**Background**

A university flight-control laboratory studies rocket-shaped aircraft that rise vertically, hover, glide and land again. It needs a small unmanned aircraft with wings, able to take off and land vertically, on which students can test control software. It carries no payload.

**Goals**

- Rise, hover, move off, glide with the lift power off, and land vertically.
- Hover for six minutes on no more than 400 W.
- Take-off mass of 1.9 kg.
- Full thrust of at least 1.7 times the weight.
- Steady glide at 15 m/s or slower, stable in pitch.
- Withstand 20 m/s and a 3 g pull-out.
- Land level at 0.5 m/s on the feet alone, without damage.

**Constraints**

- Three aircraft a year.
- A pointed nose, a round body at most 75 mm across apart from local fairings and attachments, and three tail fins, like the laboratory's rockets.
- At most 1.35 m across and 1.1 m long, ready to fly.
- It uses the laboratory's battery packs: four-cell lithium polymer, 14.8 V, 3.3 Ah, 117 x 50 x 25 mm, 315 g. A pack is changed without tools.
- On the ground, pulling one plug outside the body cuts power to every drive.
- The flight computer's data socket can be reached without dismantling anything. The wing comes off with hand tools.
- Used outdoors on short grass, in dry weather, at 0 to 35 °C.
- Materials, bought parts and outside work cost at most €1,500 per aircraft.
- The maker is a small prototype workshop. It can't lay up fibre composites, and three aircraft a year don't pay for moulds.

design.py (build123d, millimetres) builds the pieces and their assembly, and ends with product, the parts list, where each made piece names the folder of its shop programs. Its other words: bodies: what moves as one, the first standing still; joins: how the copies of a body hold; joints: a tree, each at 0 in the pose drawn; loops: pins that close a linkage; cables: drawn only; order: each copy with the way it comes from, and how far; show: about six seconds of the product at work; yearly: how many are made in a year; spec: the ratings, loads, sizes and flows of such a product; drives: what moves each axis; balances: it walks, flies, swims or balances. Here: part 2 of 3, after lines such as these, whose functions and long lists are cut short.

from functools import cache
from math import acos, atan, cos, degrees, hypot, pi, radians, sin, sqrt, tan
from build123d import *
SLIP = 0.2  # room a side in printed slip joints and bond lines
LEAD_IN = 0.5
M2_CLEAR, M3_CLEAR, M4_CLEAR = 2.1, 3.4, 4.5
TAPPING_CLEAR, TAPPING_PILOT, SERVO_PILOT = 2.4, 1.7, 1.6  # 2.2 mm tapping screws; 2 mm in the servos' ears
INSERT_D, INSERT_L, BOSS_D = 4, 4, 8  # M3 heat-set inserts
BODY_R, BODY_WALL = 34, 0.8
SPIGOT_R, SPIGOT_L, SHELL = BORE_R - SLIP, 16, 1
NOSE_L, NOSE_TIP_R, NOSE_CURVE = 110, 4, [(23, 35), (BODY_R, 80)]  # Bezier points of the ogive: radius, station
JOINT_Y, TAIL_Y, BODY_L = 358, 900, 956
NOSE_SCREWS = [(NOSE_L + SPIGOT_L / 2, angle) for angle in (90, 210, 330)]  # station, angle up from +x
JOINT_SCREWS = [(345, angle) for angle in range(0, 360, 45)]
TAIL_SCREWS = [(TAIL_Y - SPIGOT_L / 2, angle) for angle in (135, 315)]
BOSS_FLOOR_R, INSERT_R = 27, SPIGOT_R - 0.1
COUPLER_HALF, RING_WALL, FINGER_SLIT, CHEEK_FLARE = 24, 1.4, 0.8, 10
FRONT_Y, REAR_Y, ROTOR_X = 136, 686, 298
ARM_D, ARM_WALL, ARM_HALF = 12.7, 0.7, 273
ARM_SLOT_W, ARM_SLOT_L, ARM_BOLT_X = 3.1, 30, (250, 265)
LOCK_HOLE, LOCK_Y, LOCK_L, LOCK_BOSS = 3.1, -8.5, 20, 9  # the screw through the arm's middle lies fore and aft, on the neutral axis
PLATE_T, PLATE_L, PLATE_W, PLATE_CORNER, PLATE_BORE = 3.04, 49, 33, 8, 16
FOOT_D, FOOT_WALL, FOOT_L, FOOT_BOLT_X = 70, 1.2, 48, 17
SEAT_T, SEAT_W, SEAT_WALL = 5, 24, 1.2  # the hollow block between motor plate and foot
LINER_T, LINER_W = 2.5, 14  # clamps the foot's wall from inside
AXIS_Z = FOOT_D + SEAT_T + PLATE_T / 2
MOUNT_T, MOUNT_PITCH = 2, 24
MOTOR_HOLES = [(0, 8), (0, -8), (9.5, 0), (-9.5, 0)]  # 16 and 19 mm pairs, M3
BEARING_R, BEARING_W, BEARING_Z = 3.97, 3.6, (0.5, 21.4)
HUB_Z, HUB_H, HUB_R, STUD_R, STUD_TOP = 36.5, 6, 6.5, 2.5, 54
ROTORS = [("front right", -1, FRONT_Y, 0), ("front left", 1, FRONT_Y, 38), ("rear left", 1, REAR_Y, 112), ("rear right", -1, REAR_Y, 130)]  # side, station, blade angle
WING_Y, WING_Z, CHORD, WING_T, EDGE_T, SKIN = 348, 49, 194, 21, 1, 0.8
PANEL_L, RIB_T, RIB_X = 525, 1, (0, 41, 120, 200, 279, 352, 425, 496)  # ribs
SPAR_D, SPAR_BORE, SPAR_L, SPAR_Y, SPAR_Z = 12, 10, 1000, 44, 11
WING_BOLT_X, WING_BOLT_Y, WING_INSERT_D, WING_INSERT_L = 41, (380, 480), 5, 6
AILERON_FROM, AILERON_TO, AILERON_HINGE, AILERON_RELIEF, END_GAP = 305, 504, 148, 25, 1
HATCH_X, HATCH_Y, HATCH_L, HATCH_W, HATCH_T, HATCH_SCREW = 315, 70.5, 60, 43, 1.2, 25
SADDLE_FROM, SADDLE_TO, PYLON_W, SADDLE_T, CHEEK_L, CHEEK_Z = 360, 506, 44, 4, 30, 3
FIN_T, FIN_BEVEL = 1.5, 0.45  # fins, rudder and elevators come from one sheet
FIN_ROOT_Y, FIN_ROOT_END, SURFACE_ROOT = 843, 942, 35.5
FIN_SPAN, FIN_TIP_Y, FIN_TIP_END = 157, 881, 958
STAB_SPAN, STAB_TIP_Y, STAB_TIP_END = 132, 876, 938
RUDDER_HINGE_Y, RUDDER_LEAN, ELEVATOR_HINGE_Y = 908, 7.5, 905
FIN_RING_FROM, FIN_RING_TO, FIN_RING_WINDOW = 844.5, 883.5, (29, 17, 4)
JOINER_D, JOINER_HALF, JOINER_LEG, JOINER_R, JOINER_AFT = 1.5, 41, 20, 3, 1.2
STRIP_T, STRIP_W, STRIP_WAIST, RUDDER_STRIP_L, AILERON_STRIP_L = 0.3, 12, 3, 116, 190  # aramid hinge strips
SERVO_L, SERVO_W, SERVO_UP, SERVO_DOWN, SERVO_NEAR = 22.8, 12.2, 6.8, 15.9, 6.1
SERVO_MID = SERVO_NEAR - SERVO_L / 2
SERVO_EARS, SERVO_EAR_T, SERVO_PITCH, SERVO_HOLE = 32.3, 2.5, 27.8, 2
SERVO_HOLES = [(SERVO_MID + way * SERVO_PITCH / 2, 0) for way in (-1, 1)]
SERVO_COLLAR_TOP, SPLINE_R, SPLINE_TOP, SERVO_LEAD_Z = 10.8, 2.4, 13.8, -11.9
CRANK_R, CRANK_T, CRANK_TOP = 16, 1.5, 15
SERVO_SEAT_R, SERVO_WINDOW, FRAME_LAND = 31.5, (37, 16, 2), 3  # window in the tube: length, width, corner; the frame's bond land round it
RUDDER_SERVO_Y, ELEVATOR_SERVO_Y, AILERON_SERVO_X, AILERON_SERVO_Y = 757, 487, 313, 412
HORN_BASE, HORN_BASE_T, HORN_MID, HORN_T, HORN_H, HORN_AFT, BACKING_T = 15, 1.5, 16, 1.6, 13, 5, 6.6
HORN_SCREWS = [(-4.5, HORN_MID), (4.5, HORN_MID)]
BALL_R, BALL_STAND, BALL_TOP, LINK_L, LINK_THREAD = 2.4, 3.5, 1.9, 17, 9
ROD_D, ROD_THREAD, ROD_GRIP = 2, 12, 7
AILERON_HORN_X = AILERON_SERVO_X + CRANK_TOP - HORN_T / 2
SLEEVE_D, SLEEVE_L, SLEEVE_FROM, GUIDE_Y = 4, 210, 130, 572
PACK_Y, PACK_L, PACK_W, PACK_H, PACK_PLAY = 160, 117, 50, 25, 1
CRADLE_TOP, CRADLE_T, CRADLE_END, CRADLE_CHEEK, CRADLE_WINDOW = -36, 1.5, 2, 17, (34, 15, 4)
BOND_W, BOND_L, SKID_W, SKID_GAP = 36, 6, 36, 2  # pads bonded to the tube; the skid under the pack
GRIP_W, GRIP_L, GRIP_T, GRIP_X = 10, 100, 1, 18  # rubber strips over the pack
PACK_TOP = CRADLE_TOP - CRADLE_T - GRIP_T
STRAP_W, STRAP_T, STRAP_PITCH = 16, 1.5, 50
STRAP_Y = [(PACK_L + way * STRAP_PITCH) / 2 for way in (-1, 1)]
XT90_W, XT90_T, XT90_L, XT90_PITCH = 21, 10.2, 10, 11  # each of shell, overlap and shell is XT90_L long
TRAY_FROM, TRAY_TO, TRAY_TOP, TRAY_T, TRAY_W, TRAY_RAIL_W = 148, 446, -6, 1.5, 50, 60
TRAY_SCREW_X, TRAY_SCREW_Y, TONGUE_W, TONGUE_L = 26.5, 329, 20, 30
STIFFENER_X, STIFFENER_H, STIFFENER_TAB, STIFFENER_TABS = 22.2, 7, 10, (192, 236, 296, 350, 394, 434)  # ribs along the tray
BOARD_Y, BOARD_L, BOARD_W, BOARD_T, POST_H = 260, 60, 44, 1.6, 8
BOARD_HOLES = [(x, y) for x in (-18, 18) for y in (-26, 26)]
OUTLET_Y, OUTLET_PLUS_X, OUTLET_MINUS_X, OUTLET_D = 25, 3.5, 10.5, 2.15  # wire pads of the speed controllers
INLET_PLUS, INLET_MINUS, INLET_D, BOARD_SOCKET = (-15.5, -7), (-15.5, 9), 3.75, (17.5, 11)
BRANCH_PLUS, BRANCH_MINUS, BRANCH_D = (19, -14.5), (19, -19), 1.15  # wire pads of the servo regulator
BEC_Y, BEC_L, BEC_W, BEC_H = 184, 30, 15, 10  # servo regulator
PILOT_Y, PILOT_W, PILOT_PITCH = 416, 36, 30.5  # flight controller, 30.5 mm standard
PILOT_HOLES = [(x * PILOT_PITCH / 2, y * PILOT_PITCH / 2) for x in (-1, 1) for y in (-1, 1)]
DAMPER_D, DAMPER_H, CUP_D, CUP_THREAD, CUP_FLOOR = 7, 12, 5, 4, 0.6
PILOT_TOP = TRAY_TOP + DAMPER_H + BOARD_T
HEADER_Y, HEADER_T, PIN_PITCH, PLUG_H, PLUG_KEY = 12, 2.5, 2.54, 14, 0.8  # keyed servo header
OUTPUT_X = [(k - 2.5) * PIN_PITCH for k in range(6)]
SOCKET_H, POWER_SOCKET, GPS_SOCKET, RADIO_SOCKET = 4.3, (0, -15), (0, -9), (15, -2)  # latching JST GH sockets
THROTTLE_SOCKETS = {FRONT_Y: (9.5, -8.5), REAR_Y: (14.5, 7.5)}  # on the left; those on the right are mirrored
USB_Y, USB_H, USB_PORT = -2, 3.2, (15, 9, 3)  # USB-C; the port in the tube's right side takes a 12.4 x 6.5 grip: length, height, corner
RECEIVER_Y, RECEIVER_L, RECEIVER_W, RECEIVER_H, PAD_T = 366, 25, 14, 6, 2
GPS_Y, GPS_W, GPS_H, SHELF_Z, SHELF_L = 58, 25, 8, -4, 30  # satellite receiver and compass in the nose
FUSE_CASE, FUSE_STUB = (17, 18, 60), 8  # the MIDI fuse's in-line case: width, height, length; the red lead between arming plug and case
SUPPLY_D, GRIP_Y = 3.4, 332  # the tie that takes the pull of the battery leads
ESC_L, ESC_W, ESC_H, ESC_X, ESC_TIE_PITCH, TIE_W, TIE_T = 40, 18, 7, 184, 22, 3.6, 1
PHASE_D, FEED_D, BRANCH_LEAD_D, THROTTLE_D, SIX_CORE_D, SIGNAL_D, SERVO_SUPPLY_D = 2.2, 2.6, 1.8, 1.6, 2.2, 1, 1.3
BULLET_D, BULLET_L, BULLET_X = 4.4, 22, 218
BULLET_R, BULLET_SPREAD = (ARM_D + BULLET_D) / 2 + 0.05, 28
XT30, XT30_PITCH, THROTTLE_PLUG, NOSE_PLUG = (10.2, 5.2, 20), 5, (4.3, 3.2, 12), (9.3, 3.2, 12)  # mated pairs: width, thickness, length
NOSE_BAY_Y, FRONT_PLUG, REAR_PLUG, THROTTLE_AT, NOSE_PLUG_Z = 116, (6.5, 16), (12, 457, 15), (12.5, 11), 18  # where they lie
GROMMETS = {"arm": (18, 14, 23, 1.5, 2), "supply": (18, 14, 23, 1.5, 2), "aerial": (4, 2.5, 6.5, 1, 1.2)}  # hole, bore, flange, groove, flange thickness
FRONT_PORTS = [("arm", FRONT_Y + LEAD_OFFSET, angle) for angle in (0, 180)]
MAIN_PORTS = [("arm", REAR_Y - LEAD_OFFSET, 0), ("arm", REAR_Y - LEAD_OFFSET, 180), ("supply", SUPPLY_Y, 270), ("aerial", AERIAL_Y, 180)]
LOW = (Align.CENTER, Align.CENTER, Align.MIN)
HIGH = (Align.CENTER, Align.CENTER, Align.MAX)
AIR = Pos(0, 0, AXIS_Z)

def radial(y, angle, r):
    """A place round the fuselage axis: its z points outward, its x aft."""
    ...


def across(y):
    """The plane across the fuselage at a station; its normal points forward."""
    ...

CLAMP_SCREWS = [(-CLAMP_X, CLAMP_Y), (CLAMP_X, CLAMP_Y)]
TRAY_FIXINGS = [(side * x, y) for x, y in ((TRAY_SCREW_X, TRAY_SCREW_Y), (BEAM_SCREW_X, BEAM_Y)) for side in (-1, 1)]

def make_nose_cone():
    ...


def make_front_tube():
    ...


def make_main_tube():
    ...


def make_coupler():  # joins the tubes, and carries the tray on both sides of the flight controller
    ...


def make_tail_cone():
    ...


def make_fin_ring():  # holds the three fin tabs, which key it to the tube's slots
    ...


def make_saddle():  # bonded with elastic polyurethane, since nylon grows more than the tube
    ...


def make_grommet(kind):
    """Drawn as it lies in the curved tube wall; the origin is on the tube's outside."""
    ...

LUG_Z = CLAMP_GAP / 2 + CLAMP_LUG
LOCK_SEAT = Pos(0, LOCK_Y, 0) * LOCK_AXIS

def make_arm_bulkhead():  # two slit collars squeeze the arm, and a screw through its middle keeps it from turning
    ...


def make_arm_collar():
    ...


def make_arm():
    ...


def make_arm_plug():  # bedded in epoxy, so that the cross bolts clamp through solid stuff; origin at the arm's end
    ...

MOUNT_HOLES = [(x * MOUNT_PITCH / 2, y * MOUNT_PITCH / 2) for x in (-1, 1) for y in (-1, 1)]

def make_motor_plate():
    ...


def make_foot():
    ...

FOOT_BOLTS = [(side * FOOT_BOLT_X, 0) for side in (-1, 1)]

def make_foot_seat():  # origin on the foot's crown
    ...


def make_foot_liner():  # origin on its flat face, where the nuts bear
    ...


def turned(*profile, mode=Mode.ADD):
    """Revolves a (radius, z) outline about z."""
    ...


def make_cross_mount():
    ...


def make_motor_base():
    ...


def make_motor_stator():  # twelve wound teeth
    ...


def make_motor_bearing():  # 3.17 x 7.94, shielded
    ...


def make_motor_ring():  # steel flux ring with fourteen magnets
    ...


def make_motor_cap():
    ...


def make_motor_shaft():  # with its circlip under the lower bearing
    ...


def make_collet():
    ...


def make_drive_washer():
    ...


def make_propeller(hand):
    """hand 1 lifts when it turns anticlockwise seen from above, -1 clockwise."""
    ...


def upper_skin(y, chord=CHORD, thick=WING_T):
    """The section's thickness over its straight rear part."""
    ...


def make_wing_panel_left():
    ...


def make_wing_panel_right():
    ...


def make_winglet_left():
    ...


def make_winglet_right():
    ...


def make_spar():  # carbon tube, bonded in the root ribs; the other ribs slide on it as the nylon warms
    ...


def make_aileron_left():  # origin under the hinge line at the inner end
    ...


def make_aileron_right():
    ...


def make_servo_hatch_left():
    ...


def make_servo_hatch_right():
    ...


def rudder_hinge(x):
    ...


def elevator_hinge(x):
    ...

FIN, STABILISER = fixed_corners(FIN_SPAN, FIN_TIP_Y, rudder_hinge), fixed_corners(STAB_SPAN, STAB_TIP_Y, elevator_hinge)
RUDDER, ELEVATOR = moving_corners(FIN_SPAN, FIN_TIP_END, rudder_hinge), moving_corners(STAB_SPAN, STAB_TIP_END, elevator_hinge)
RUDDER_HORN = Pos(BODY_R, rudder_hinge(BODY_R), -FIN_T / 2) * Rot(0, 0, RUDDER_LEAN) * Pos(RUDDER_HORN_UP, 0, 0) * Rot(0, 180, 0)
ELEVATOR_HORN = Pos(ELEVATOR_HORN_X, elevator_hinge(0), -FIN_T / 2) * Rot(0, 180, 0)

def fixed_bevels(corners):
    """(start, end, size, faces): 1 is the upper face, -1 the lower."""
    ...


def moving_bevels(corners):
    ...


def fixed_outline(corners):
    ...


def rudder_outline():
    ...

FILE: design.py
def elevator_outline():
    wire_y, slot = elevator_hinge(0) + JOINER_AFT, JOINER_D + 1.5 * SLIP
    with BuildSketch() as outline:
        Polygon(*ELEVATOR, align=None)
        with Locations((JOINER_HALF, wire_y + JOINER_LEG / 2 - 2)):  # the joiner is bonded in here
            SlotCenterToCenter(JOINER_LEG + 4, slot, rotation=90, mode=Mode.SUBTRACT)
        with Locations((JOINER_HALF, wire_y + JOINER_R)):
            Rectangle(10, 10, align=Align.MAX, mode=Mode.SUBTRACT)
    return outline.face()


def tail_plate(outline, thick, bevels, horn=None):
    with BuildPart() as plate:
        extrude(outline, thick / 2, both=True)
        for a, b, size, faces in bevels:
            a, b = Vector(a), Vector(b)
            with Locations(*[Plane((a + b) / 2 + Vector(0, 0, face * thick / 2), x_dir=b - a, z_dir=(0, 0, 1)).location * Rot(45, 0, 0) for face in faces]):
                Box((b - a).length + 10, size * sqrt(2), size * sqrt(2), mode=Mode.SUBTRACT)
        if horn:
            with Locations(horn), Locations(*HORN_SCREWS):
                Cylinder(TAPPING_CLEAR / 2, 4 * thick, mode=Mode.SUBTRACT)
    return plate.part


def make_fin():
    return tail_plate(fixed_outline(FIN), FIN_T, fixed_bevels(FIN))


def make_stabiliser():
    return tail_plate(fixed_outline(STABILISER), FIN_T, fixed_bevels(STABILISER))


def make_rudder():
    return tail_plate(rudder_outline(), FIN_T, moving_bevels(RUDDER), RUDDER_HORN)


def make_elevator_left():
    return tail_plate(elevator_outline(), FIN_T, moving_bevels(ELEVATOR), ELEVATOR_HORN)


def make_elevator_right():
    return mirror(tail_plate(elevator_outline(), FIN_T, moving_bevels(ELEVATOR)), Plane.YZ)


def make_joiner():
    with BuildPart() as joiner:
        with BuildLine() as path:
            FilletPolyline((-JOINER_HALF, JOINER_LEG), (-JOINER_HALF, 0), (JOINER_HALF, 0), (JOINER_HALF, JOINER_LEG), radius=JOINER_R)
        with BuildSketch(Plane((-JOINER_HALF, JOINER_LEG, 0), z_dir=(0, -1, 0))):
            Circle(JOINER_D / 2)
        sweep(path=path.line)
    return joiner.part


def hinge_strip(length):
    with BuildPart() as strip:
        Box(length, STRIP_W, STRIP_T, align=LOW)
    return strip.part


def make_rudder_hinge_strip():
    return hinge_strip(RUDDER_STRIP_L)


def make_elevator_hinge_strip():  # narrow where it passes through the tail cone
    with BuildPart() as strip:
        with BuildSketch():
            Rectangle(2 * STAB_SPAN - 4, STRIP_W)
            with GridLocations(1, STRIP_W, 1, 2):
                Rectangle(2 * JOINER_HALF + 4, STRIP_W - STRIP_WAIST, mode=Mode.SUBTRACT)
        extrude(amount=STRIP_T)
    return strip.part


def make_aileron_hinge_strip():
    return hinge_strip(AILERON_STRIP_L)


# ---------------------------------------------------------------- servos and linkages

def make_servo_case():
    with BuildPart() as case:
        with BuildSketch(Plane.XY.offset(-SERVO_DOWN)):
            with Locations((SERVO_MID, 0)):
                RectangleRounded(SERVO_L, SERVO_W, 0.6)
        extrude(amount=SERVO_DOWN + SERVO_UP)
        with BuildSketch():
            with Locations((SERVO_MID, 0)):
                RectangleRounded(SERVO_EARS, SERVO_W, 1)
            with Locations(*SERVO_HOLES):
                Circle(SERVO_HOLE / 2, mode=Mode.SUBTRACT)
        extrude(amount=SERVO_EAR_T)
        with BuildSketch(Plane.XY.offset(SERVO_UP)):  # gear covers
            Circle(5.8)
            with Locations((-6.6, 0)):
                Circle(2.8)
        extrude(amount=SERVO_COLLAR_TOP - SERVO_UP)
        with Locations((0, 0, SERVO_COLLAR_TOP)):
            Hole(SPLINE_R + 0.05, 4)
    return case.part


def make_servo_output():
    with BuildPart() as output:
        with Locations((0, 0, SPLINE_TOP)):
            Cylinder(SPLINE_R, SPLINE_TOP - SERVO_COLLAR_TOP + 3.9, align=HIGH)
    return output.part


def make_servo_arm():
    with BuildPart() as arm:
        with BuildSketch(Plane.XY.offset(CRANK_TOP)):
            Polygon((3, 0), (2.3, CRANK_R), (-2.3, CRANK_R), (-3, 0), align=None)
            with Locations((0, CRANK_R)):
                Circle(2.3)
                Circle(M2_CLEAR / 2, mode=Mode.SUBTRACT)
        extrude(amount=-CRANK_T)
        turned((0, SERVO_COLLAR_TOP + 0.5), (3.6, SERVO_COLLAR_TOP + 0.5), (3.6, CRANK_TOP), (1.8, CRANK_TOP), (1.8, CRANK_TOP + 1), (0, CRANK_TOP + 1))
        with Locations((0, 0, SPLINE_TOP)):
            Hole(SPLINE_R, 3)
    return arm.part


def make_servo_frame():  # bonded under a window in the tube, which its rim fills; the servo is tipped in, lead first; origin at the servo's ears
    length, width, corner = SERVO_WINDOW
    with BuildPart() as frame:
        with BuildSketch(Plane.XY.offset(-2)):  # rim
            with Locations((SERVO_MID, 0)):
                RectangleRounded(length - 2 * SLIP, width - 2 * SLIP, corner)
        extrude(amount=6)
        with Locations(Plane.YZ.shift_origin((0, 0, -SERVO_SEAT_R))):
            Cylinder(BODY_R, 2 * length, mode=Mode.INTERSECT)
        with BuildSketch(Plane.YZ.offset(SERVO_MID)):
            with Locations((0, -SERVO_SEAT_R)):
                Circle(SPIGOT_R)
            Rectangle(width + 2 * FRAME_LAND, 4, mode=Mode.INTERSECT)
        extrude(amount=length / 2 + FRAME_LAND, both=True)
        with Locations(*SERVO_HOLES):
            Cylinder(2.6, 6, align=HIGH)
        with Locations((SERVO_MID, 0, 0)):
            Box(SERVO_EARS + 0.6, SERVO_W + 0.6, 4, align=LOW, mode=Mode.SUBTRACT)
            Box(SERVO_L + 0.5, SERVO_W + 0.5, 14, mode=Mode.SUBTRACT)
        with Locations(*SERVO_HOLES):
            Hole(SERVO_PILOT / 2)
    return frame.part


def make_horn():  # origin on the surface, over the hinge line; y aft
    with BuildPart() as horn:
        with BuildSketch():
            with Locations((0, HORN_MID)):
                RectangleRounded(HORN_BASE, HORN_BASE, 1.5)
            with Locations(*HORN_SCREWS):
                Circle(TAPPING_CLEAR / 2, mode=Mode.SUBTRACT)
        extrude(amount=HORN_BASE_T)
        with BuildSketch(Plane.YZ):
            Polygon((HORN_MID - HORN_BASE / 2, HORN_BASE_T), (HORN_MID + HORN_BASE / 2, HORN_BASE_T), (HORN_AFT + 1.8, HORN_H + 2.4), (HORN_AFT - 2.5, HORN_H - 1.5), align=None)
            with Locations((HORN_AFT, HORN_H)):
                Circle(3.1)
                Circle(M2_CLEAR / 2, mode=Mode.SUBTRACT)
        extrude(amount=HORN_T / 2, both=True)
    return horn.part


def make_horn_backing():
    with BuildPart() as backing:
        with BuildSketch():
            with Locations((0, HORN_MID)):
                RectangleRounded(HORN_BASE, HORN_BASE - 4, 1.5)
        extrude(amount=-HORN_BASE_T)
        with Locations(*HORN_SCREWS):  # bosses that bury the screws' points
            Cylinder(2.5, BACKING_T, align=HIGH)
            Hole(TAPPING_PILOT / 2)
    return backing.part


def make_link_ball():  # origin at the ball's centre
    with BuildPart() as ball:
        Sphere(BALL_R)
        split(bisect_by=Plane.XY.offset(BALL_TOP), keep=Keep.BOTTOM)
        turned((0, -BALL_STAND), (2.1, -BALL_STAND), (2.1, 0.5 - BALL_STAND), (1.4, -2.2), (1.4, 0), (0, 0))
        Hole(M2_CLEAR / 2)
    return ball.part


def make_link_socket():
    with BuildPart() as socket:
        Cylinder(BALL_R + 1.2, 2.2)
        with Locations(Plane.YZ.offset(3)):
            Cone(1, 2.1, 4, align=LOW)
        with Locations(Plane.YZ.offset(LINK_L)):
            Cylinder(2.1, LINK_L - 7, align=HIGH)
            Hole(ROD_D / 2, LINK_THREAD)
        Sphere(BALL_R + 0.03, mode=Mode.SUBTRACT)
    return socket.part


class Linkage:
    """A servo, its arm, a pushrod between two ball links, and the horn that it works."""

    def __init__(self, servo, arm_turn, horn, side):
        self.servo, self.arm, self.horn = servo, servo * Rot(0, 0, arm_turn), horn
        self.balls = [self.arm * Pos(0, CRANK_R, CRANK_TOP + BALL_STAND), horn * Pos(side * (HORN_T / 2 + BALL_STAND), HORN_AFT, HORN_H) * Rot(0, side * 90, 0)]
        self.nuts = [ball * Pos(0, 0, -BALL_STAND - web) * Rot(180, 0, 0) for ball, web in zip(self.balls, (CRANK_T, HORN_T))]
        run = self.balls[1].position - self.balls[0].position
        self.way, self.length = run.normalized(), round(run.length - 2 * (LINK_L - ROD_GRIP))
        self.sockets = [Plane(ball.position, x_dir=way, z_dir=way.cross(z_of(ball)).cross(way)).location for ball, way in zip(self.balls, (self.way, -self.way))]
        self.rod = self.sockets[0] * Pos((run.length - self.length) / 2, 0, 0)


def z_of(place):
    return Plane(place).z_dir


WING = AIR * Pos(0, WING_Y, WING_Z)
TAIL = AIR * Pos(0, FIN_ROOT_Y, 0)
UPRIGHT = TAIL * Rot(0, -90, 0)
RUDDER_LINK = Linkage(AIR * radial(RUDDER_SERVO_Y, 90, SERVO_SEAT_R) * Rot(0, 0, 180), 0, UPRIGHT * RUDDER_HORN, 1)
ELEVATOR_LINK = Linkage(AIR * radial(ELEVATOR_SERVO_Y, 270, SERVO_SEAT_R), 0, TAIL * ELEVATOR_HORN, -1)
AILERON_LINKS = [Linkage(AIR * Plane((side * AILERON_SERVO_X, AILERON_SERVO_Y, WING_Z + HATCH_T + SERVO_W / 2), x_dir=(0, -1, 0), z_dir=(side, 0, 0)).location, 90 - side * 90, WING * Pos(side * AILERON_HORN_X, AILERON_HINGE, 0) * Rot(0, 180, 0), -side) for side in (1, -1)]
LINKS = [RUDDER_LINK, ELEVATOR_LINK, *AILERON_LINKS]


def pushrod(length):  # M2 at both ends
    with BuildPart() as rod:
        with BuildSketch(Plane.YZ):
            Circle(ROD_D / 2)
        extrude(amount=length)
    return rod.part


def make_rudder_rod():
    return pushrod(RUDDER_LINK.length)


def make_elevator_rod():
    return pushrod(ELEVATOR_LINK.length)


def make_aileron_rod():
    return pushrod(AILERON_LINKS[0].length)


def make_rod_sleeve():  # guards the long rod; glued at its front end only
    with BuildPart() as sleeve:
        with BuildSketch(Plane.YZ):
            Circle(SLEEVE_D / 2)
            Circle(ROD_D / 2 + SLIP / 2, mode=Mode.SUBTRACT)
        extrude(amount=SLEEVE_L)
    return sleeve.part


ROD_AT_GUIDE = ELEVATOR_LINK.balls[0].position + ELEVATOR_LINK.way * ((GUIDE_Y - ELEVATOR_SERVO_Y) / ELEVATOR_LINK.way.Y) - AIR.position


def make_rod_guide():  # a fork that keeps the long rod from bowing; origin on the fuselage axis
    x, z = round(ROD_AT_GUIDE.X, 1), round(ROD_AT_GUIDE.Z, 1)
    with BuildPart() as guide:
        with BuildSketch(Plane.XZ):
            Polygon((x - 10, -26), (x, -20), (x + 1, z + 7), (x + 4.5, z + 4), (x + 4.5, z - 3), (x - 4.5, z - 3), (x - 4.5, z + 4), (x - 3, z + 7), (x - 10, z + 10), align=None)
            with Locations((x, z - 2)):
                SlotOverall(10, 6, rotation=90, mode=Mode.SUBTRACT)
            Circle(BODY_R + SLIP, mode=Mode.SUBTRACT)
        extrude(amount=3, both=True)
    return guide.part


# ---------------------------------------------------------------- battery, tray and electronics

def make_battery():  # its balance lead is left off
    with BuildPart() as pack:
        Box(PACK_W, PACK_L, PACK_H, align=(Align.CENTER, Align.MIN, Align.MAX))
        fillet(pack.edges().filter_by(Axis.Y), 2)
    return pack.part


def make_cradle():
    """Origin on the fuselage axis, over the battery's front. The end walls stop the pack both ways, and lead a hard landing from the skid past the cells into the tube."""
    room_l, room_h, width = PACK_L + 2 * PACK_PLAY, GRIP_T + PACK_H + SKID_GAP, PACK_W + 2 * CRADLE_END
    roof, pack_z = CRADLE_TOP - CRADLE_T, PACK_TOP - PACK_H / 2
    with BuildPart() as cradle:
        with BuildSketch(across(PACK_L / 2)):
            with Locations((0, CRADLE_TOP)):
                RectangleRounded(width, room_h + 2 * CRADLE_T, 1.5, align=(Align.CENTER, Align.MAX))
        extrude(amount=room_l / 2 + CRADLE_END, both=True)
        with Locations((-CRADLE_END + SLIP, PACK_L / 2, roof)):  # the pack goes in from the right
            Box(width, room_l, room_h, align=HIGH, mode=Mode.SUBTRACT)
        with Locations(*[(side * (SKID_W + width) / 2, PACK_L / 2, roof) for side in (-1, 1)]):  # open sides between the cheeks
            Box(width, PACK_L - 2 * CRADLE_CHEEK, 2 * room_h, align=HIGH, mode=Mode.SUBTRACT)
        with BuildSketch(Plane.YZ.offset(width / 2)):  # notch for the pack's leads
            with Locations((PACK_L - CRADLE_CHEEK, pack_z)):
                SlotOverall(2 * CRADLE_CHEEK - 6, 9)
        extrude(amount=-2 * CRADLE_END, mode=Mode.SUBTRACT)
        with BuildSketch(across(PACK_L / 2)):
            with Locations((0, pack_z)):
                RectangleRounded(*CRADLE_WINDOW)
        extrude(amount=PACK_L, both=True, mode=Mode.SUBTRACT)
        with BuildSketch(Plane.XY.offset(roof)):  # windows in the roof, and notches that keep the straps in place
            with Locations(*[(0, y) for y in STRAP_Y]):
                RectangleRounded(2 * GRIP_X - GRIP_W - 2, STRAP_PITCH - 2 * BOND_L, 4)
                with GridLocations(PACK_W + 2 * CRADLE_END, 1, 2, 1):
                    Rectangle(2 * CRADLE_END, STRAP_W + 1.5)
        extrude(amount=CRADLE_T, mode=Mode.SUBTRACT)
        with BuildSketch(*[across(y) for y in (0, PACK_L / 2, PACK_L)]):  # pads bonded to the tube
            with Locations((0, CRADLE_TOP)):
                Rectangle(BOND_W, 10, align=(Align.CENTER, Align.MIN))
            Circle(BODY_R + SLIP, mode=Mode.SUBTRACT)
        extrude(amount=BOND_L / 2, both=True)
    return cradle.part


def make_grip_pad():
    with BuildPart() as pad:
        with BuildSketch():
            RectangleRounded(GRIP_W, GRIP_L, 2)
        extrude(amount=GRIP_T)
    return pad.part


def loop_band(width, height, corner, thick, length):
    """A closed band round a rectangle that hangs under z = 0."""
    with BuildSketch(Plane.XZ) as band:
        with Locations((0, -height / 2)):
            RectangleRounded(width + 2 * thick, height + 2 * thick, corner + thick)
            RectangleRounded(width, height, corner, mode=Mode.SUBTRACT)
    extrude(band.sketch, length / 2, both=True)


def make_strap():
    with BuildPart() as strap:
        loop_band(PACK_W, PACK_H + GRIP_T + CRADLE_T, 0.1, STRAP_T, STRAP_W)
    return strap.part


def make_xt90(male):  # XT90 sizes; the halves meet at z = 0
    with BuildPart() as plug:
        with BuildSketch() as shell:
            Rectangle(XT90_W, XT90_T)
            chamfer(shell.vertices().group_by(Axis.X)[-1], 3)
        extrude(amount=2 * XT90_L if male else -XT90_L)
        with BuildSketch():
            add(shell.sketch)
            offset(amount=-1, kind=Kind.INTERSECTION)
        extrude(amount=XT90_L, mode=Mode.SUBTRACT if male else Mode.ADD)
    return plug.part


def make_inline_plug(size, lead_d, pitch=0):  # keyed by its cut corners, along z; plug and socket are drawn mated, as one piece
    width, thick, length = size
    with BuildPart() as plug:
        with BuildSketch() as shell:
            Rectangle(width, thick)
            chamfer(shell.vertices().group_by(Axis.X)[-1], thick / 5)
            with GridLocations(pitch, 1, 2 if pitch else 1, 1):
                Circle(lead_d / 2 + 0.1, mode=Mode.SUBTRACT)
        extrude(amount=length / 2, both=True)
    return plug.part


TRAY_HOLES = [*[(x, BOARD_Y + y) for x, y in BOARD_HOLES], *[(x, PILOT_Y + y) for x, y in PILOT_HOLES], *TRAY_FIXINGS]
TRAY_WINDOWS = [(INLET_PLUS[0] + 2, BOARD_Y, 11, 40)]  # for the battery leads: x, station, width, length
STIFFENER_FROM = TRAY_FROM + TONGUE_L


def make_tray():
    edge = [(TONGUE_W / 2, TRAY_FROM), (TONGUE_W / 2, TRAY_FROM + 8), (TRAY_W / 2, STIFFENER_FROM - 2), (TRAY_W / 2, TRAY_SCREW_Y - 14), (TRAY_RAIL_W / 2, TRAY_SCREW_Y - 5), (TRAY_RAIL_W / 2, JOINT_Y + COUPLER_HALF), (TRAY_W / 2, JOINT_Y + COUPLER_HALF + 14), (TRAY_W / 2, TRAY_TO + 2)]
    with BuildPart() as tray:
        with BuildSketch() as outline:
            Polygon(*[(x, y - TRAY_FROM) for x, y in edge], *[(-x, y - TRAY_FROM) for x, y in edge[::-1]], align=None)
            fillet(outline.vertices(), 2)
            with Locations((0, -TRAY_FROM)):
                with Locations(*TRAY_HOLES):
                    Circle(M3_CLEAR / 2, mode=Mode.SUBTRACT)
                for x, y, width, length in TRAY_WINDOWS:
                    with Locations((x, y)):
                        RectangleRounded(width, length, 3, mode=Mode.SUBTRACT)
                with Locations(*[(side * (half + TIE_T / 2), y) for side in (-1, 1) for half, y in ((BEC_W / 2, BEC_Y), (SUPPLY_D, GRIP_Y))]):
                    SlotOverall(7, 2, rotation=90, mode=Mode.SUBTRACT)
                with Locations(*[(side * STIFFENER_X, y) for side in (-1, 1) for y in STIFFENER_TABS]):
                    RectangleRounded(TRAY_T + SLIP, STIFFENER_TAB + 4 * SLIP, SLIP, mode=Mode.SUBTRACT)
        extrude(amount=TRAY_T)
    return tray.part


def make_tray_rib():  # lies flat: x aft, y up from the tray; its tabs are bonded in the tray's slots
    length = TRAY_TO - STIFFENER_FROM
    with BuildPart() as rib:
        with BuildSketch() as outline:
            Polygon((0, 0), (length, 0), (length, 2), (length - 8, STIFFENER_H), (16, STIFFENER_H), (0, 2), align=None)
            with Locations(*[(y - STIFFENER_FROM, 0) for y in STIFFENER_TABS]):
                Rectangle(STIFFENER_TAB, 2 * (TRAY_T - SLIP))
            chamfer(outline.vertices().group_by(Axis.Y)[0], LEAD_IN)
        extrude(amount=TRAY_T)
    return rib.part


def sleeved_board(width, length, height):
    with BuildPart() as unit:
        Box(width, length, height, align=LOW)
        fillet(unit.edges().filter_by(Axis.Y), 1.5)
    return unit.part


def make_speed_controller():
    return sleeved_board(ESC_W, ESC_L, ESC_H)


def make_servo_regulator():
    return sleeved_board(BEC_W, BEC_L, BEC_H)


def make_controller_tie():  # origin on the arm's axis; drawn tight round the arm and the speed controller on it
    r, half = ARM_D / 2, ESC_W / 2
    turn = atan(r / half) - acos(r / hypot(r, half))
    touch = (r * cos(turn), r * sin(turn))
    with BuildSketch() as bundle:
        with BuildLine():
            Polyline(touch, (half, r), (half, r + ESC_H), (-half, r + ESC_H), (-half, r), (-touch[0], touch[1]))
            ThreePointArc((-touch[0], touch[1]), (0, -r), touch)
        make_face()
    with BuildPart() as tie:
        with BuildSketch(Plane.YZ):
            add(bundle.sketch)
            offset(amount=TIE_T)
            with Locations((0, -r - TIE_T / 2)):  # head
                Rectangle(5.5, 4, align=(Align.CENTER, Align.MAX))
            add(bundle.sketch, mode=Mode.SUBTRACT)
        extrude(amount=TIE_W / 2, both=True)
    return tie.part


def make_tie(width, height):  # drawn tight round the tray and what lies on it
    with BuildPart() as tie:
        loop_band(width, height + TRAY_T, 0.1, TIE_T, TIE_W)
        Box(5.5, 6, 4.5, align=LOW)
    return tie.part


def make_fuse():  # fuse and closed in-line case, drawn as one piece; the lead runs along z, near the base
    width, height, length = FUSE_CASE
    with BuildPart() as fuse:
        with Locations((0, (height - XT90_T) / 2, length / 2)):
            Box(width, height, length)
        fillet(fuse.edges().filter_by(Axis.Z), 2)
    return fuse.part


def make_power_board():
    with BuildPart() as board:
        with BuildSketch():
            Rectangle(BOARD_W, BOARD_L)
            with Locations(*BOARD_HOLES):
                Circle(1.6, mode=Mode.SUBTRACT)
            with Locations(INLET_PLUS, INLET_MINUS):
                Circle(INLET_D / 2, mode=Mode.SUBTRACT)
            with Locations(BRANCH_PLUS, BRANCH_MINUS):
                Circle(BRANCH_D / 2, mode=Mode.SUBTRACT)
            with GridLocations(2 * OUTLET_PLUS_X, 2 * OUTLET_Y, 2, 2):
                Circle(OUTLET_D / 2, mode=Mode.SUBTRACT)
            with GridLocations(2 * OUTLET_MINUS_X, 2 * OUTLET_Y, 2, 2):
                Circle(OUTLET_D / 2, mode=Mode.SUBTRACT)
        extrude(amount=BOARD_T)
    return board.part


def make_spacer():
    with BuildPart() as spacer:
        with BuildSketch():
            RegularPolygon(2.75, 6, major_radius=False)
            Circle(1.5, mode=Mode.SUBTRACT)
        extrude(amount=POST_H)
    return spacer.part


def make_damper():  # the rubber of a bobbin, with a brass cup bonded in at each end
    with BuildPart() as damper:
        Cylinder(DAMPER_D / 2, DAMPER_H, align=LOW)
        with Locations((0, 0, 0), (0, 0, DAMPER_H)):
            Cylinder(CUP_D / 2, 2 * (CUP_THREAD + CUP_FLOOR), mode=Mode.SUBTRACT)
    return damper.part


def make_damper_cup():  # blind M3
    with BuildPart() as cup:
        Cylinder(CUP_D / 2, CUP_THREAD + CUP_FLOOR, align=LOW)
        Cylinder(1.5, CUP_THREAD, align=LOW, mode=Mode.SUBTRACT)
    return cup.part


def make_flight_controller():
    with BuildPart() as pilot:
        with BuildSketch():
            RectangleRounded(PILOT_W, PILOT_W, 3)
            with Locations(*PILOT_HOLES):
                Circle(1.6, mode=Mode.SUBTRACT)
        extrude(amount=BOARD_T)
        chips = [((0, 0), (10, 10, 1.4)), ((8.5, 1), (4, 4, 1)), ((-8, 3), (2.5, 2.5, 1))]  # processor, gyro, barometer
        sockets = [(POWER_SOCKET, (11, 4.5)), (GPS_SOCKET, (11, 4.5)), (RADIO_SOCKET, (5, 7)), *[((side * x, y), (5, 4.5)) for x, y in THROTTLE_SOCKETS.values() for side in (-1, 1)]]
        for (x, y), size in [*chips, *[(at, (*size, SOCKET_H)) for at, size in sockets]]:
            with Locations((x, y, BOARD_T)):
                Box(*size, align=LOW)
        with Locations((3.5 - PILOT_W / 2, USB_Y, BOARD_T)):
            Box(7, 9, USB_H, align=LOW)
        with BuildSketch(Plane.YZ.offset(-PILOT_W / 2)):  # USB-C mouth
            with Locations((USB_Y, BOARD_T + USB_H / 2)):
                SlotOverall(8.34, 2.56)
        extrude(amount=6.2, mode=Mode.SUBTRACT)
        with Locations((0, HEADER_Y, BOARD_T)):  # shrouded header, with a keyway for each plug
            Box(len(OUTPUT_X) * PIN_PITCH + 2.2, 3 * PIN_PITCH + 2.2, HEADER_T + 6, align=LOW)
            with Locations((0, 0, HEADER_T)):
                Box(len(OUTPUT_X) * PIN_PITCH + SLIP, 3 * PIN_PITCH + SLIP, 6, align=LOW, mode=Mode.SUBTRACT)
                with Locations(*[(x, -1.5 * PIN_PITCH) for x in OUTPUT_X]):
                    Box(PLUG_KEY + SLIP, 4, 6, align=LOW, mode=Mode.SUBTRACT)
                with GridLocations(PIN_PITCH, PIN_PITCH, len(OUTPUT_X), 3):
                    Cylinder(0.4, 5.5, align=LOW)
    return pilot.part


def make_servo_plug():  # three-pole, 2.54 mm pitch, with a key
    with BuildPart() as plug:
        Box(PIN_PITCH - 0.1, 3 * PIN_PITCH, PLUG_H, align=LOW)
        with Locations((0, -1.5 * PIN_PITCH, 0)):
            Box(PLUG_KEY, 2 * PLUG_KEY, PLUG_H, align=LOW)
        with GridLocations(1, PIN_PITCH, 1, 3):
            Cylinder(0.4, 7, align=LOW, mode=Mode.SUBTRACT)
    return plug.part


def make_receiver():
    with BuildPart() as receiver:
        Box(RECEIVER_W, RECEIVER_L, RECEIVER_H, align=LOW)
        fillet(receiver.edges().filter_by(Axis.Y), 1)
    return receiver.part


def make_satellite_receiver():  # board and patch aerial
    with BuildPart() as module:
        Box(GPS_W, GPS_W, GPS_H / 2, align=LOW)
        Box(GPS_W - 5, GPS_W - 5, GPS_H, align=LOW)
    return module.part


def make_foam_pad():
    with BuildPart() as pad:
        Box(RECEIVER_W, RECEIVER_L, PAD_T, align=LOW)
    return pad.part


def make_lead_band(length, lead_d, wall):
    """Tape or sleeve drawn round an arm and its three leads, which lie toward +z."""
    r = ARM_D / 2
    with BuildPart() as band:
        with BuildSketch(Plane.YZ):
            for grow, mode in ((wall, Mode.ADD), (0, Mode.SUBTRACT)):
                top, half = r + lead_d + 0.4 + grow, 1.5 * lead_d + 0.6 + grow
                with BuildLine():
                    ThreePointArc((-r - grow, 0), (0, -r - grow), (r + grow, 0))
                    Polyline((r + grow, 0), (max(half, r + grow - 1.5), top - lead_d * 0.8), (half - lead_d, top), (lead_d - half, top), (-max(half, r + grow - 1.5), top - lead_d * 0.8), (-r - grow, 0))
                make_face(mode=mode)
        extrude(amount=length / 2, both=True)
    return band.part

def make_bullet_plugs():  # origin on the arm's axis; three separate 3.5 mm plugs and sockets in red sleeves, drawn as one piece
    with BuildPart() as plugs:
        with BuildSketch(Plane.YZ):
            with PolarLocations(BULLET_R, 3, 90 - BULLET_SPREAD, 3 * BULLET_SPREAD):
                Circle(BULLET_D / 2)
                Circle(PHASE_D / 2 + 0.1, mode=Mode.SUBTRACT)
        extrude(amount=BULLET_L / 2, both=True)
    return plugs.part


# ---------------------------------------------------------------- standard parts

def make_screw(d, length, head_d, head_h, key, dome=False):
    with BuildPart() as screw:
        crown = [(head_d / 2, 0.15 * head_h), (0.4 * head_d, 0.65 * head_h), (0.25 * head_d, head_h)] if dome else [(head_d / 2, 0.9 * head_h), (0.45 * head_d, head_h)]
        turned((0, -length), (0.38 * d, -length), (d / 2, 0.12 * d - length), (d / 2, 0), (head_d / 2, 0), *crown, (0, head_h))
        with BuildSketch(Plane.XY.offset(head_h)):
            RegularPolygon(key / 2, 6, major_radius=False)
        extrude(amount=-0.6 * head_h, mode=Mode.SUBTRACT)
    return screw.part


def make_button_screw(d, length):  # ISO 7380
    return make_screw(d, length, 1.9 * d, 0.55 * d, {3: 2, 4: 2.5, 5: 3}[d], dome=True)


def make_countersunk_screw():  # ISO 10642 M3x6
    with BuildPart() as screw:
        turned((0, -6), (1.2, -6), (1.5, -5.7), (1.5, -1.86), (3.36, 0), (0, 0))
        with BuildSketch():
            RegularPolygon(1, 6, major_radius=False)
        extrude(amount=-1.2, mode=Mode.SUBTRACT)
    return screw.part


def make_tapping_screw(d, length):  # pan head
    with BuildPart() as screw:
        turned((0, -length), (0.2, -length), (d / 2, 0.8 * d - length), (d / 2, 0), (0.95 * d, 0), (0.95 * d, 0.48 * d), (0.64 * d, 0.83 * d), (0, 0.83 * d))
        with Locations((0, 0, 0.83 * d)), PolarLocations(0, 2, angular_range=180):
            Box(d, 0.5, 2, mode=Mode.SUBTRACT)
    return screw.part


def make_nut(d, flats, height, collar=0):
    with BuildPart() as nut:
        with BuildSketch():
            RegularPolygon(flats / 2, 6, major_radius=False)
        extrude(amount=height)
        if collar:
            Cylinder(flats / 2 - 0.2, height + collar, align=LOW)
        Hole(d / 2)
    return nut.part


def make_bush(outer, bore, length, align):  # inserts and washers
    with BuildPart() as bush:
        Cylinder(outer / 2, length, align=align)
        Hole(bore / 2)
    return bush.part


# ---------------------------------------------------------------- places

FLIP = Rot(180, 0, 0)
ARM_ENDS = [AIR * Pos(0, y, 0) * Rot(0, 0, 90 - side * 90) for _, side, y, _ in ROTORS]  # x points outboard
MOTORS = [end * Pos(ROTOR_X, 0, PLATE_T / 2 + MOUNT_T) for end in ARM_ENDS]
HUBS = [Pos(motor.position) * Pos(0, 0, HUB_Z) * Rot(0, 0, angle) for motor, (*_, angle) in zip(MOTORS, ROTORS)]
FOOT_CROWNS = [end * Pos(ROTOR_X, 0, FOOT_D - AXIS_Z) for end in ARM_ENDS]
CONTROLLERS = [end * Pos(ESC_X, 0, ARM_D / 2) * Rot(0, 0, 90) for end in ARM_ENDS]
CONTROLLER_TIES = [end * Pos(ESC_X + way * ESC_TIE_PITCH / 2, 0, 0) for end in ARM_ENDS for way in (-1, 1)]
BULKHEADS = [AIR * Pos(0, FRONT_Y, 0), AIR * Pos(0, REAR_Y, 0) * Rot(0, 0, 180)]
SHELL_SCREWS = NOSE_SCREWS + JOINT_SCREWS + TAIL_SCREWS
WING_BOLTS = [AIR * Pos(side * WING_BOLT_X, y, WING_Z) * FLIP for side in (1, -1) for y in WING_BOLT_Y]
HATCHES = [WING * Pos(side * HATCH_X, HATCH_Y, 0) for side in (1, -1)]
DECK = AIR * Pos(0, 0, TRAY_TOP)
POSTS = [DECK * Pos(x, y, 0) for x, y in TRAY_HOLES[:8]]
POST_TOPS = [post * Pos(0, 0, height + BOARD_T) for post, height in zip(POSTS, [POST_H] * 4 + [DAMPER_H] * 4)]
CUPS = [post * end for end in (Pos(0, 0, 0), Pos(0, 0, DAMPER_H) * FLIP) for post in POSTS[4:]]
TRAY_SCREWS = [DECK * Pos(x, y, 0) for x, y in TRAY_FIXINGS]
BOARD_TOP = TRAY_TOP + POST_H + BOARD_T
WING_SLOPE = degrees(atan(upper_skin(CHORD - 1) - EDGE_T))
AILERON_HINGES = [WING * Pos(side * (AILERON_FROM + AILERON_TO) / 2, AILERON_HINGE, upper_skin(AILERON_HINGE)) * Rot(-WING_SLOPE, 0, 0) for side in (1, -1)]
RUDDER_HINGE = UPRIGHT * Pos((BODY_R + FIN_SPAN) / 2, rudder_hinge((BODY_R + FIN_SPAN) / 2), FIN_T / 2) * Rot(0, 0, RUDDER_LEAN)
ELEVATOR_HINGE = TAIL * Pos(0, elevator_hinge(0), FIN_T / 2)
XT90 = Pos(88, 223, XT90_T / 2) * Rot(90, 0, 0) * Rot(0, 120, 0)
FLAT, ON_EDGE = Rot(90, 0, 0), Rot(90, 0, 0) * Rot(0, 0, 90)  # plugs that lie along the fuselage
CONTROLLER_PLUGS = [AIR * Pos(side * FRONT_PLUG[0], NOSE_BAY_Y, FRONT_PLUG[1]) * ON_EDGE if y == FRONT_Y else AIR * Pos(side * REAR_PLUG[0], *REAR_PLUG[1:]) * FLAT for _, side, y, _ in ROTORS]


def round_arm(side, y, x, turn):
    """A place on an arm whose z points to where the leads lie: turn is 0 on top, 90 toward the wing."""
    return AIR * Pos(side * x, y, 0) * Rot(turn * (-1 if y == FRONT_Y else 1), 0, 0)


if __name__ == "__main__":
    grommets = {kind: make_grommet(kind) for kind in GROMMETS}
    bulkhead, arm, plug, plate, foot = make_arm_bulkhead(), make_arm(), make_arm_plug(), make_motor_plate(), make_foot()
    mount, base, stator, bearing, flux, bell, shaft = make_cross_mount(), make_motor_base(), make_motor_stator(), make_motor_bearing(), make_motor_ring(), make_motor_cap(), make_motor_shaft()
    collet, driver, stabiliser, aileron_strip = make_collet(), make_drive_washer(), make_stabiliser(), make_aileron_hinge_strip()
    case, output, crank, frame, horn, backing = make_servo_case(), make_servo_output(), make_servo_arm(), make_servo_frame(), make_horn(), make_horn_backing()
    ball, socket, aileron_rod, strap, esc, tie = make_link_ball(), make_link_socket(), make_aileron_rod(), make_strap(), make_speed_controller(), make_controller_tie()
    pad, spacer, damper, servo_plug, bullets, pale_sleeve = make_foam_pad(), make_spacer(), make_damper(), make_servo_plug(), make_bullet_plugs(), make_lead_band(36, BULLET_D, 0.3)
    seat, liner, grip, rib, cup = make_foot_seat(), make_foot_liner(), make_grip_pad(), make_tray_rib(), make_damper_cup()
    controller_plug, throttle_plug = make_inline_plug(XT30, FEED_D, XT30_PITCH), make_inline_plug(THROTTLE_PLUG, THROTTLE_D)
    m3x5, m3x6, m3x12, m3x20, m4x10 = (make_button_screw(*size) for size in ((3, 5), (3, 6), (3, 12), (3, 20), (4, 10)))
    m2x10, sunk = make_screw(2, 10, 3.8, 2, 1.5), make_countersunk_screw()
    tapping, long_tapping, servo_screw = (make_tapping_screw(*size) for size in ((2.2, 6.5), (2.2, 9.5), (2, 8)))
    m2_nut, m3_nut, m5_nut = make_nut(2, 4, 1.6), make_nut(3, 5.5, 2.4, 1.6), make_nut(5, 8, 4.7, 1.5)
    insert, wing_insert, washer = make_bush(INSERT_D, 3, INSERT_L, HIGH), make_bush(WING_INSERT_D, 4, WING_INSERT_L, HIGH), make_bush(10, 5.3, 1, LOW)
    assembly = Compound(children=[
        AIR * Pos(0, JOINT_Y, 0) * make_main_tube(),  # Main tube-1
        AIR * Pos(0, NOSE_L, 0) * make_front_tube(),  # Front tube-1
        AIR * make_nose_cone(),  # Nose cone-1
        AIR * Pos(0, JOINT_Y, 0) * make_coupler(),  # Coupler-1
        AIR * Pos(0, TAIL_Y, 0) * make_tail_cone(),  # Tail cone-1
        AIR * Pos(0, FIN_RING_FROM, 0) * make_fin_ring(),  # Fin ring-1
        AIR * Pos(0, SADDLE_FROM, 0) * make_saddle(),  # Wing saddle-1
        *[AIR * radial(*screw, INSERT_R) * insert for screw in SHELL_SCREWS],  # Shell insert
        *[AIR * radial(*screw, BODY_R) * m3x6 for screw in SHELL_SCREWS],  # Shell screw
        *[AIR * radial(y, angle, BODY_R) * grommets[kind] for kind, y, angle in FRONT_PORTS + MAIN_PORTS if kind == "arm"],  # Arm grommet
        *[AIR * radial(y, angle, BODY_R) * grommets[kind] for kind, y, angle in MAIN_PORTS if kind == "supply"],  # Supply grommet
        *[AIR * radial(y, angle, BODY_R) * grommets[kind] for kind, y, angle in MAIN_PORTS if kind == "aerial"],  # Aerial grommet
        *[place * bulkhead for place in BULKHEADS],  # Arm bulkhead
        *[place * arm for place in BULKHEADS],  # Arm
        *[place * at * insert for place in BULKHEADS for at in [LOCK_SEAT * Pos(0, 0, LOCK_L), *[Pos(x, y, LUG_Z) for x, y in CLAMP_SCREWS]]],  # Clamp insert
        *[place * LOCK_SEAT * FLIP * m3x20 for place in BULKHEADS],  # Arm screw
        *[place * Pos(x, y, -LUG_Z) * FLIP * m3x12 for place in BULKHEADS for x, y in CLAMP_SCREWS],  # Clamp screw
        BULKHEADS[0] * make_arm_collar(),  # Arm collar-1
        *[end * Pos(ARM_HALF, 0, 0) * plug for end in ARM_ENDS],  # Arm plug
        *[end * Pos(ROTOR_X, 0, -PLATE_T / 2) * plate for end in ARM_ENDS],  # Motor plate
        *[end * Pos(x, 0, ARM_D / 2) * m3x20 for end in ARM_ENDS for x in ARM_BOLT_X],  # Cross bolt
        *[end * Pos(x, 0, -ARM_D / 2) * FLIP * m3_nut for end in ARM_ENDS for x in ARM_BOLT_X],  # Cross nut
        *[crown * Pos(0, 0, -FOOT_D / 2) * foot for crown in FOOT_CROWNS],  # Foot
        *[crown * seat for crown in FOOT_CROWNS],  # Foot seat
        *[crown * Pos(0, 0, -FOOT_WALL - LINER_T) * liner for crown in FOOT_CROWNS],  # Foot liner
        *[crown * Pos(x, y, SEAT_T + PLATE_T) * m3x20 for crown in FOOT_CROWNS for x, y in FOOT_BOLTS],  # Foot bolt
        *[crown * Pos(x, y, -FOOT_WALL - LINER_T) * FLIP * m3_nut for crown in FOOT_CROWNS for x, y in FOOT_BOLTS],  # Foot nut
        *[motor * mount for motor in MOTORS],  # Cross mount
        *[motor * Pos(x, y, -MOUNT_T) * FLIP * sunk for motor in MOTORS for x, y in MOTOR_HOLES],  # Motor screw, thread lock
        *[motor * Pos(x, y, 0) * m3x5 for motor in MOTORS for x, y in MOUNT_HOLES],  # Mount screw, thread lock
        *[motor * base for motor in MOTORS],  # Motor base
        *[motor * stator for motor in MOTORS],  # Motor stator
        *[motor * Pos(0, 0, z) * bearing for motor in MOTORS for z in BEARING_Z],  # Motor bearing
        *[motor * flux for motor in MOTORS],  # Motor magnet ring
        *[motor * bell for motor in MOTORS],  # Motor bell cap
        *[motor * shaft for motor in MOTORS],  # Motor shaft
        *[motor * collet for motor in MOTORS],  # Collet
        *[motor * driver for motor in MOTORS],  # Drive washer
        HUBS[0] * make_propeller(-1),  # Propeller front right-1
        HUBS[1] * make_propeller(1),  # Propeller front left-1
        HUBS[2] * make_propeller(-1),  # Propeller rear left-1
        HUBS[3] * make_propeller(1),  # Propeller rear right-1
        *[hub * Pos(0, 0, HUB_H) * washer for hub in HUBS],  # Hub washer
        *[hub * Pos(0, 0, HUB_H + 1) * m5_nut for hub in HUBS],  # Hub nut
        WING * make_wing_panel_left(),  # Wing panel left-1
        WING * make_wing_panel_right(),  # Wing panel right-1
        WING * Pos(0, SPAR_Y, SPAR_Z) * make_spar(),  # Spar-1
        WING * Pos(PANEL_L, 0, 0) * make_winglet_left(),  # Winglet left-1
        WING * Pos(-PANEL_L, 0, 0) * make_winglet_right(),  # Winglet right-1
        *[bolt * wing_insert for bolt in WING_BOLTS],  # Hardpoint insert
        *[bolt * Pos(0, 0, SADDLE_T) * m4x10 for bolt in WING_BOLTS],  # Saddle bolt
        WING * Pos(AILERON_FROM, AILERON_HINGE, 0) * make_aileron_left(),  # Aileron left-1
        WING * Pos(-AILERON_FROM, AILERON_HINGE, 0) * make_aileron_right(),  # Aileron right-1
        *[place * aileron_strip for place in AILERON_HINGES],  # Aileron hinge strip
        HATCHES[0] * make_servo_hatch_left(),  # Servo hatch left-1
        HATCHES[1] * make_servo_hatch_right(),  # Servo hatch right-1
        *[hatch * Pos(x, 0, 0) * FLIP * tapping for hatch in HATCHES for x in (-HATCH_SCREW, HATCH_SCREW)],  # Hatch screw
        UPRIGHT * make_fin(),  # Fin-1
        UPRIGHT * make_rudder(),  # Rudder-1
        *[TAIL * Rot(0, turn, 0) * stabiliser for turn in (0, 180)],  # Stabiliser
        TAIL * make_elevator_left(),  # Elevator left-1
        TAIL * make_elevator_right(),  # Elevator right-1
        TAIL * Pos(0, elevator_hinge(0) + JOINER_AFT, 0) * make_joiner(),  # Elevator joiner-1
        RUDDER_HINGE * make_rudder_hinge_strip(),  # Rudder hinge strip-1
        ELEVATOR_HINGE * make_elevator_hinge_strip(),  # Elevator hinge strip-1
        *[link.servo * frame for link in LINKS[:2]],  # Servo frame
        *[link.servo * case for link in LINKS],  # Servo case
        *[link.servo * output for link in LINKS],  # Servo output
        *[link.arm * crank for link in LINKS],  # Servo arm
        *[link.servo * Pos(x, y, SERVO_EAR_T) * servo_screw for link in LINKS for x, y in SERVO_HOLES],  # Servo screw
        *[link.horn * horn for link in LINKS],  # Horn
        *[link.horn * Pos(0, 0, -FIN_T) * backing for link in LINKS[:2]],  # Horn backing
        *[link.horn * Pos(x, y, HORN_BASE_T) * long_tapping for link in LINKS[:2] for x, y in HORN_SCREWS],  # Tail horn screw
        *[link.horn * Pos(x, y, HORN_BASE_T) * tapping for link in AILERON_LINKS for x, y in HORN_SCREWS],  # Aileron horn screw
        *[place * ball for link in LINKS for place in link.balls],  # Link ball
        *[place * socket for link in LINKS for place in link.sockets],  # Link socket
        *[place * Pos(0, 0, BALL_TOP) * m2x10 for link in LINKS for place in link.balls],  # Link screw
        *[place * m2_nut for link in LINKS for place in link.nuts],  # Link nut, thread lock
        *[place * Pos(LINK_L, 0, 0) * Rot(0, 90, 0) * m2_nut for link in LINKS for place in link.sockets],  # Jam nut
        RUDDER_LINK.rod * make_rudder_rod(),  # Rudder pushrod-1
        ELEVATOR_LINK.rod * make_elevator_rod(),  # Elevator pushrod-1
        *[link.rod * aileron_rod for link in AILERON_LINKS],  # Aileron pushrod
        ELEVATOR_LINK.rod * Pos(SLEEVE_FROM, 0, 0) * make_rod_sleeve(),  # Rod sleeve-1
        AIR * Pos(0, GUIDE_Y, 0) * make_rod_guide(),  # Rod guide-1
        AIR * Pos(0, PACK_Y, 0) * make_cradle(),  # Battery cradle-1
        AIR * Pos(0, PACK_Y, PACK_TOP) * make_battery(),  # Battery-1
        *[AIR * Pos(side * GRIP_X, PACK_Y + PACK_L / 2, PACK_TOP) * grip for side in (-1, 1)],  # Grip pad
        *[AIR * Pos(0, PACK_Y + y, CRADLE_TOP) * strap for y in STRAP_Y],  # Battery strap
        XT90 * make_xt90(False),  # Battery socket-1
        XT90 * make_xt90(True),  # Arming plug-1
        DECK * Pos(0, TRAY_FROM, -TRAY_T) * make_tray(),  # Tray-1
        *[DECK * Plane.YZ.shift_origin((0, STIFFENER_FROM, 0)).offset(side * STIFFENER_X - TRAY_T / 2).location * rib for side in (-1, 1)],  # Tray rib
        *[place * Pos(0, 0, -TRAY_T) * insert for place in TRAY_SCREWS],  # Tray insert
        *[place * m3x5 for place in TRAY_SCREWS],  # Tray screw
        DECK * Pos(0, BEC_Y, 0) * make_servo_regulator(),  # Servo regulator-1
        DECK * Pos(0, BEC_Y, BEC_H) * make_tie(BEC_W, BEC_H),  # Tray tie-1
        DECK * Pos(0, GRIP_Y, -TRAY_T - SUPPLY_D) * FLIP * make_tie(2 * SUPPLY_D, SUPPLY_D),  # Supply tie-1
        XT90 * Pos(-XT90_PITCH / 2, 0, 2 * XT90_L + FUSE_STUB) * make_fuse(),  # Main fuse-1
        *[post * spacer for post in POSTS[:4]],  # Spacer
        *[post * damper for post in POSTS[4:]],  # Damper
        *[place * cup for place in CUPS],  # Damper cup
        *[place * m3x5 for place in (*[post * Pos(0, 0, -TRAY_T) * FLIP for post in POSTS], *POST_TOPS)],  # Post screw
        DECK * Pos(0, BOARD_Y, POST_H) * make_power_board(),  # Power board-1
        DECK * Pos(0, PILOT_Y, DAMPER_H) * make_flight_controller(),  # Flight controller-1
        *[AIR * Pos(x, PILOT_Y + HEADER_Y, PILOT_TOP + HEADER_T) * servo_plug for x in OUTPUT_X],  # Signal plug
        *[place * pad for place in (DECK * Pos(0, RECEIVER_Y, 0), AIR * Pos(0, GPS_Y, SHELF_Z))],  # Foam pad
        AIR * Pos(0, GPS_Y, SHELF_Z + PAD_T) * make_satellite_receiver(),  # Satellite receiver-1
        DECK * Pos(0, RECEIVER_Y, PAD_T) * make_receiver(),  # Receiver-1
        *[place * esc for place in CONTROLLERS[:2]],  # Speed controller
        *[place * esc for place in CONTROLLERS[2:]],  # Rear speed controller
        CONTROLLER_TIES[0] * tie,  # Lead tie-1
        *[place * tie for place in CONTROLLER_TIES[1:]],  # Controller tie
        *[place * controller_plug for place in CONTROLLER_PLUGS],  # Controller plug
        *[AIR * Pos(side * THROTTLE_AT[0], NOSE_BAY_Y, THROTTLE_AT[1]) * FLAT * throttle_plug for side in (-1, 1)],  # Throttle plug
        AIR * Pos(0, NOSE_BAY_Y, NOSE_PLUG_Z) * ON_EDGE * make_inline_plug(NOSE_PLUG, SIX_CORE_D),  # Nose plug-1
        *[round_arm(side, y, BULLET_X, 0) * bullets for _, side, y, _ in ROTORS],  # Motor plug
        round_arm(-1, FRONT_Y, 143, 0) * make_lead_band(36, FEED_D, 0.3),  # Lead tape-1
        round_arm(1, FRONT_Y, BULLET_X, 0) * make_lead_band(BULLET_L + 4, BULLET_D, 0.3),  # Plug tape-1
        *[round_arm(side, REAR_Y, BULLET_X + 5, 0) * pale_sleeve for side in (1, -1)],  # Lead sleeve
    ])


# ---------------------------------------------------------------- product

BLACK, PRINT, LAMINATE = "#17191e paint", "#1b1c1f plastic", "phenolic laminate"
MOTOR, SERVO = "brushless outrunner motor 2216, 920 KV, 14.8 V, 20 A, with M5 collet adapter", "hobby servo micro 13 g, metal gears, potentiometer, 0.18 N m"
BALL_LINK = "ball link M2, 4.8 mm ball"
ESC, DAMPER = "brushless speed controller (ESC) 25 A, 4S, sensorless, sleeved", "anti-vibration standoff M3 x 12, soft rubber with two blind brass cups"


def made(name, material, finish, **more):
    return {name: {"folder": name.lower().replace(" ", "_"), "material": material, "finish": finish, **more}}


def bought(name, sold_as, material=None, finish=None, grams=None, **more):
    given = {"material": material, "finish": finish, "grams": grams, **more}
    return {name: {"bought": sold_as, **{key: value for key, value in given.items() if value}}}


def thread(male, d, start, end):
    return {"male": male, "d": d, "pitch": {2: 0.4, 3: 0.5, 5: 0.8}[d], "from": start, "to": end}


def rod_threads(link):
    return [thread(True, 2, (0, 0, 0), (ROD_THREAD, 0, 0)), thread(True, 2, (link.length, 0, 0), (link.length - ROD_THREAD, 0, 0))]


PIECES = {}
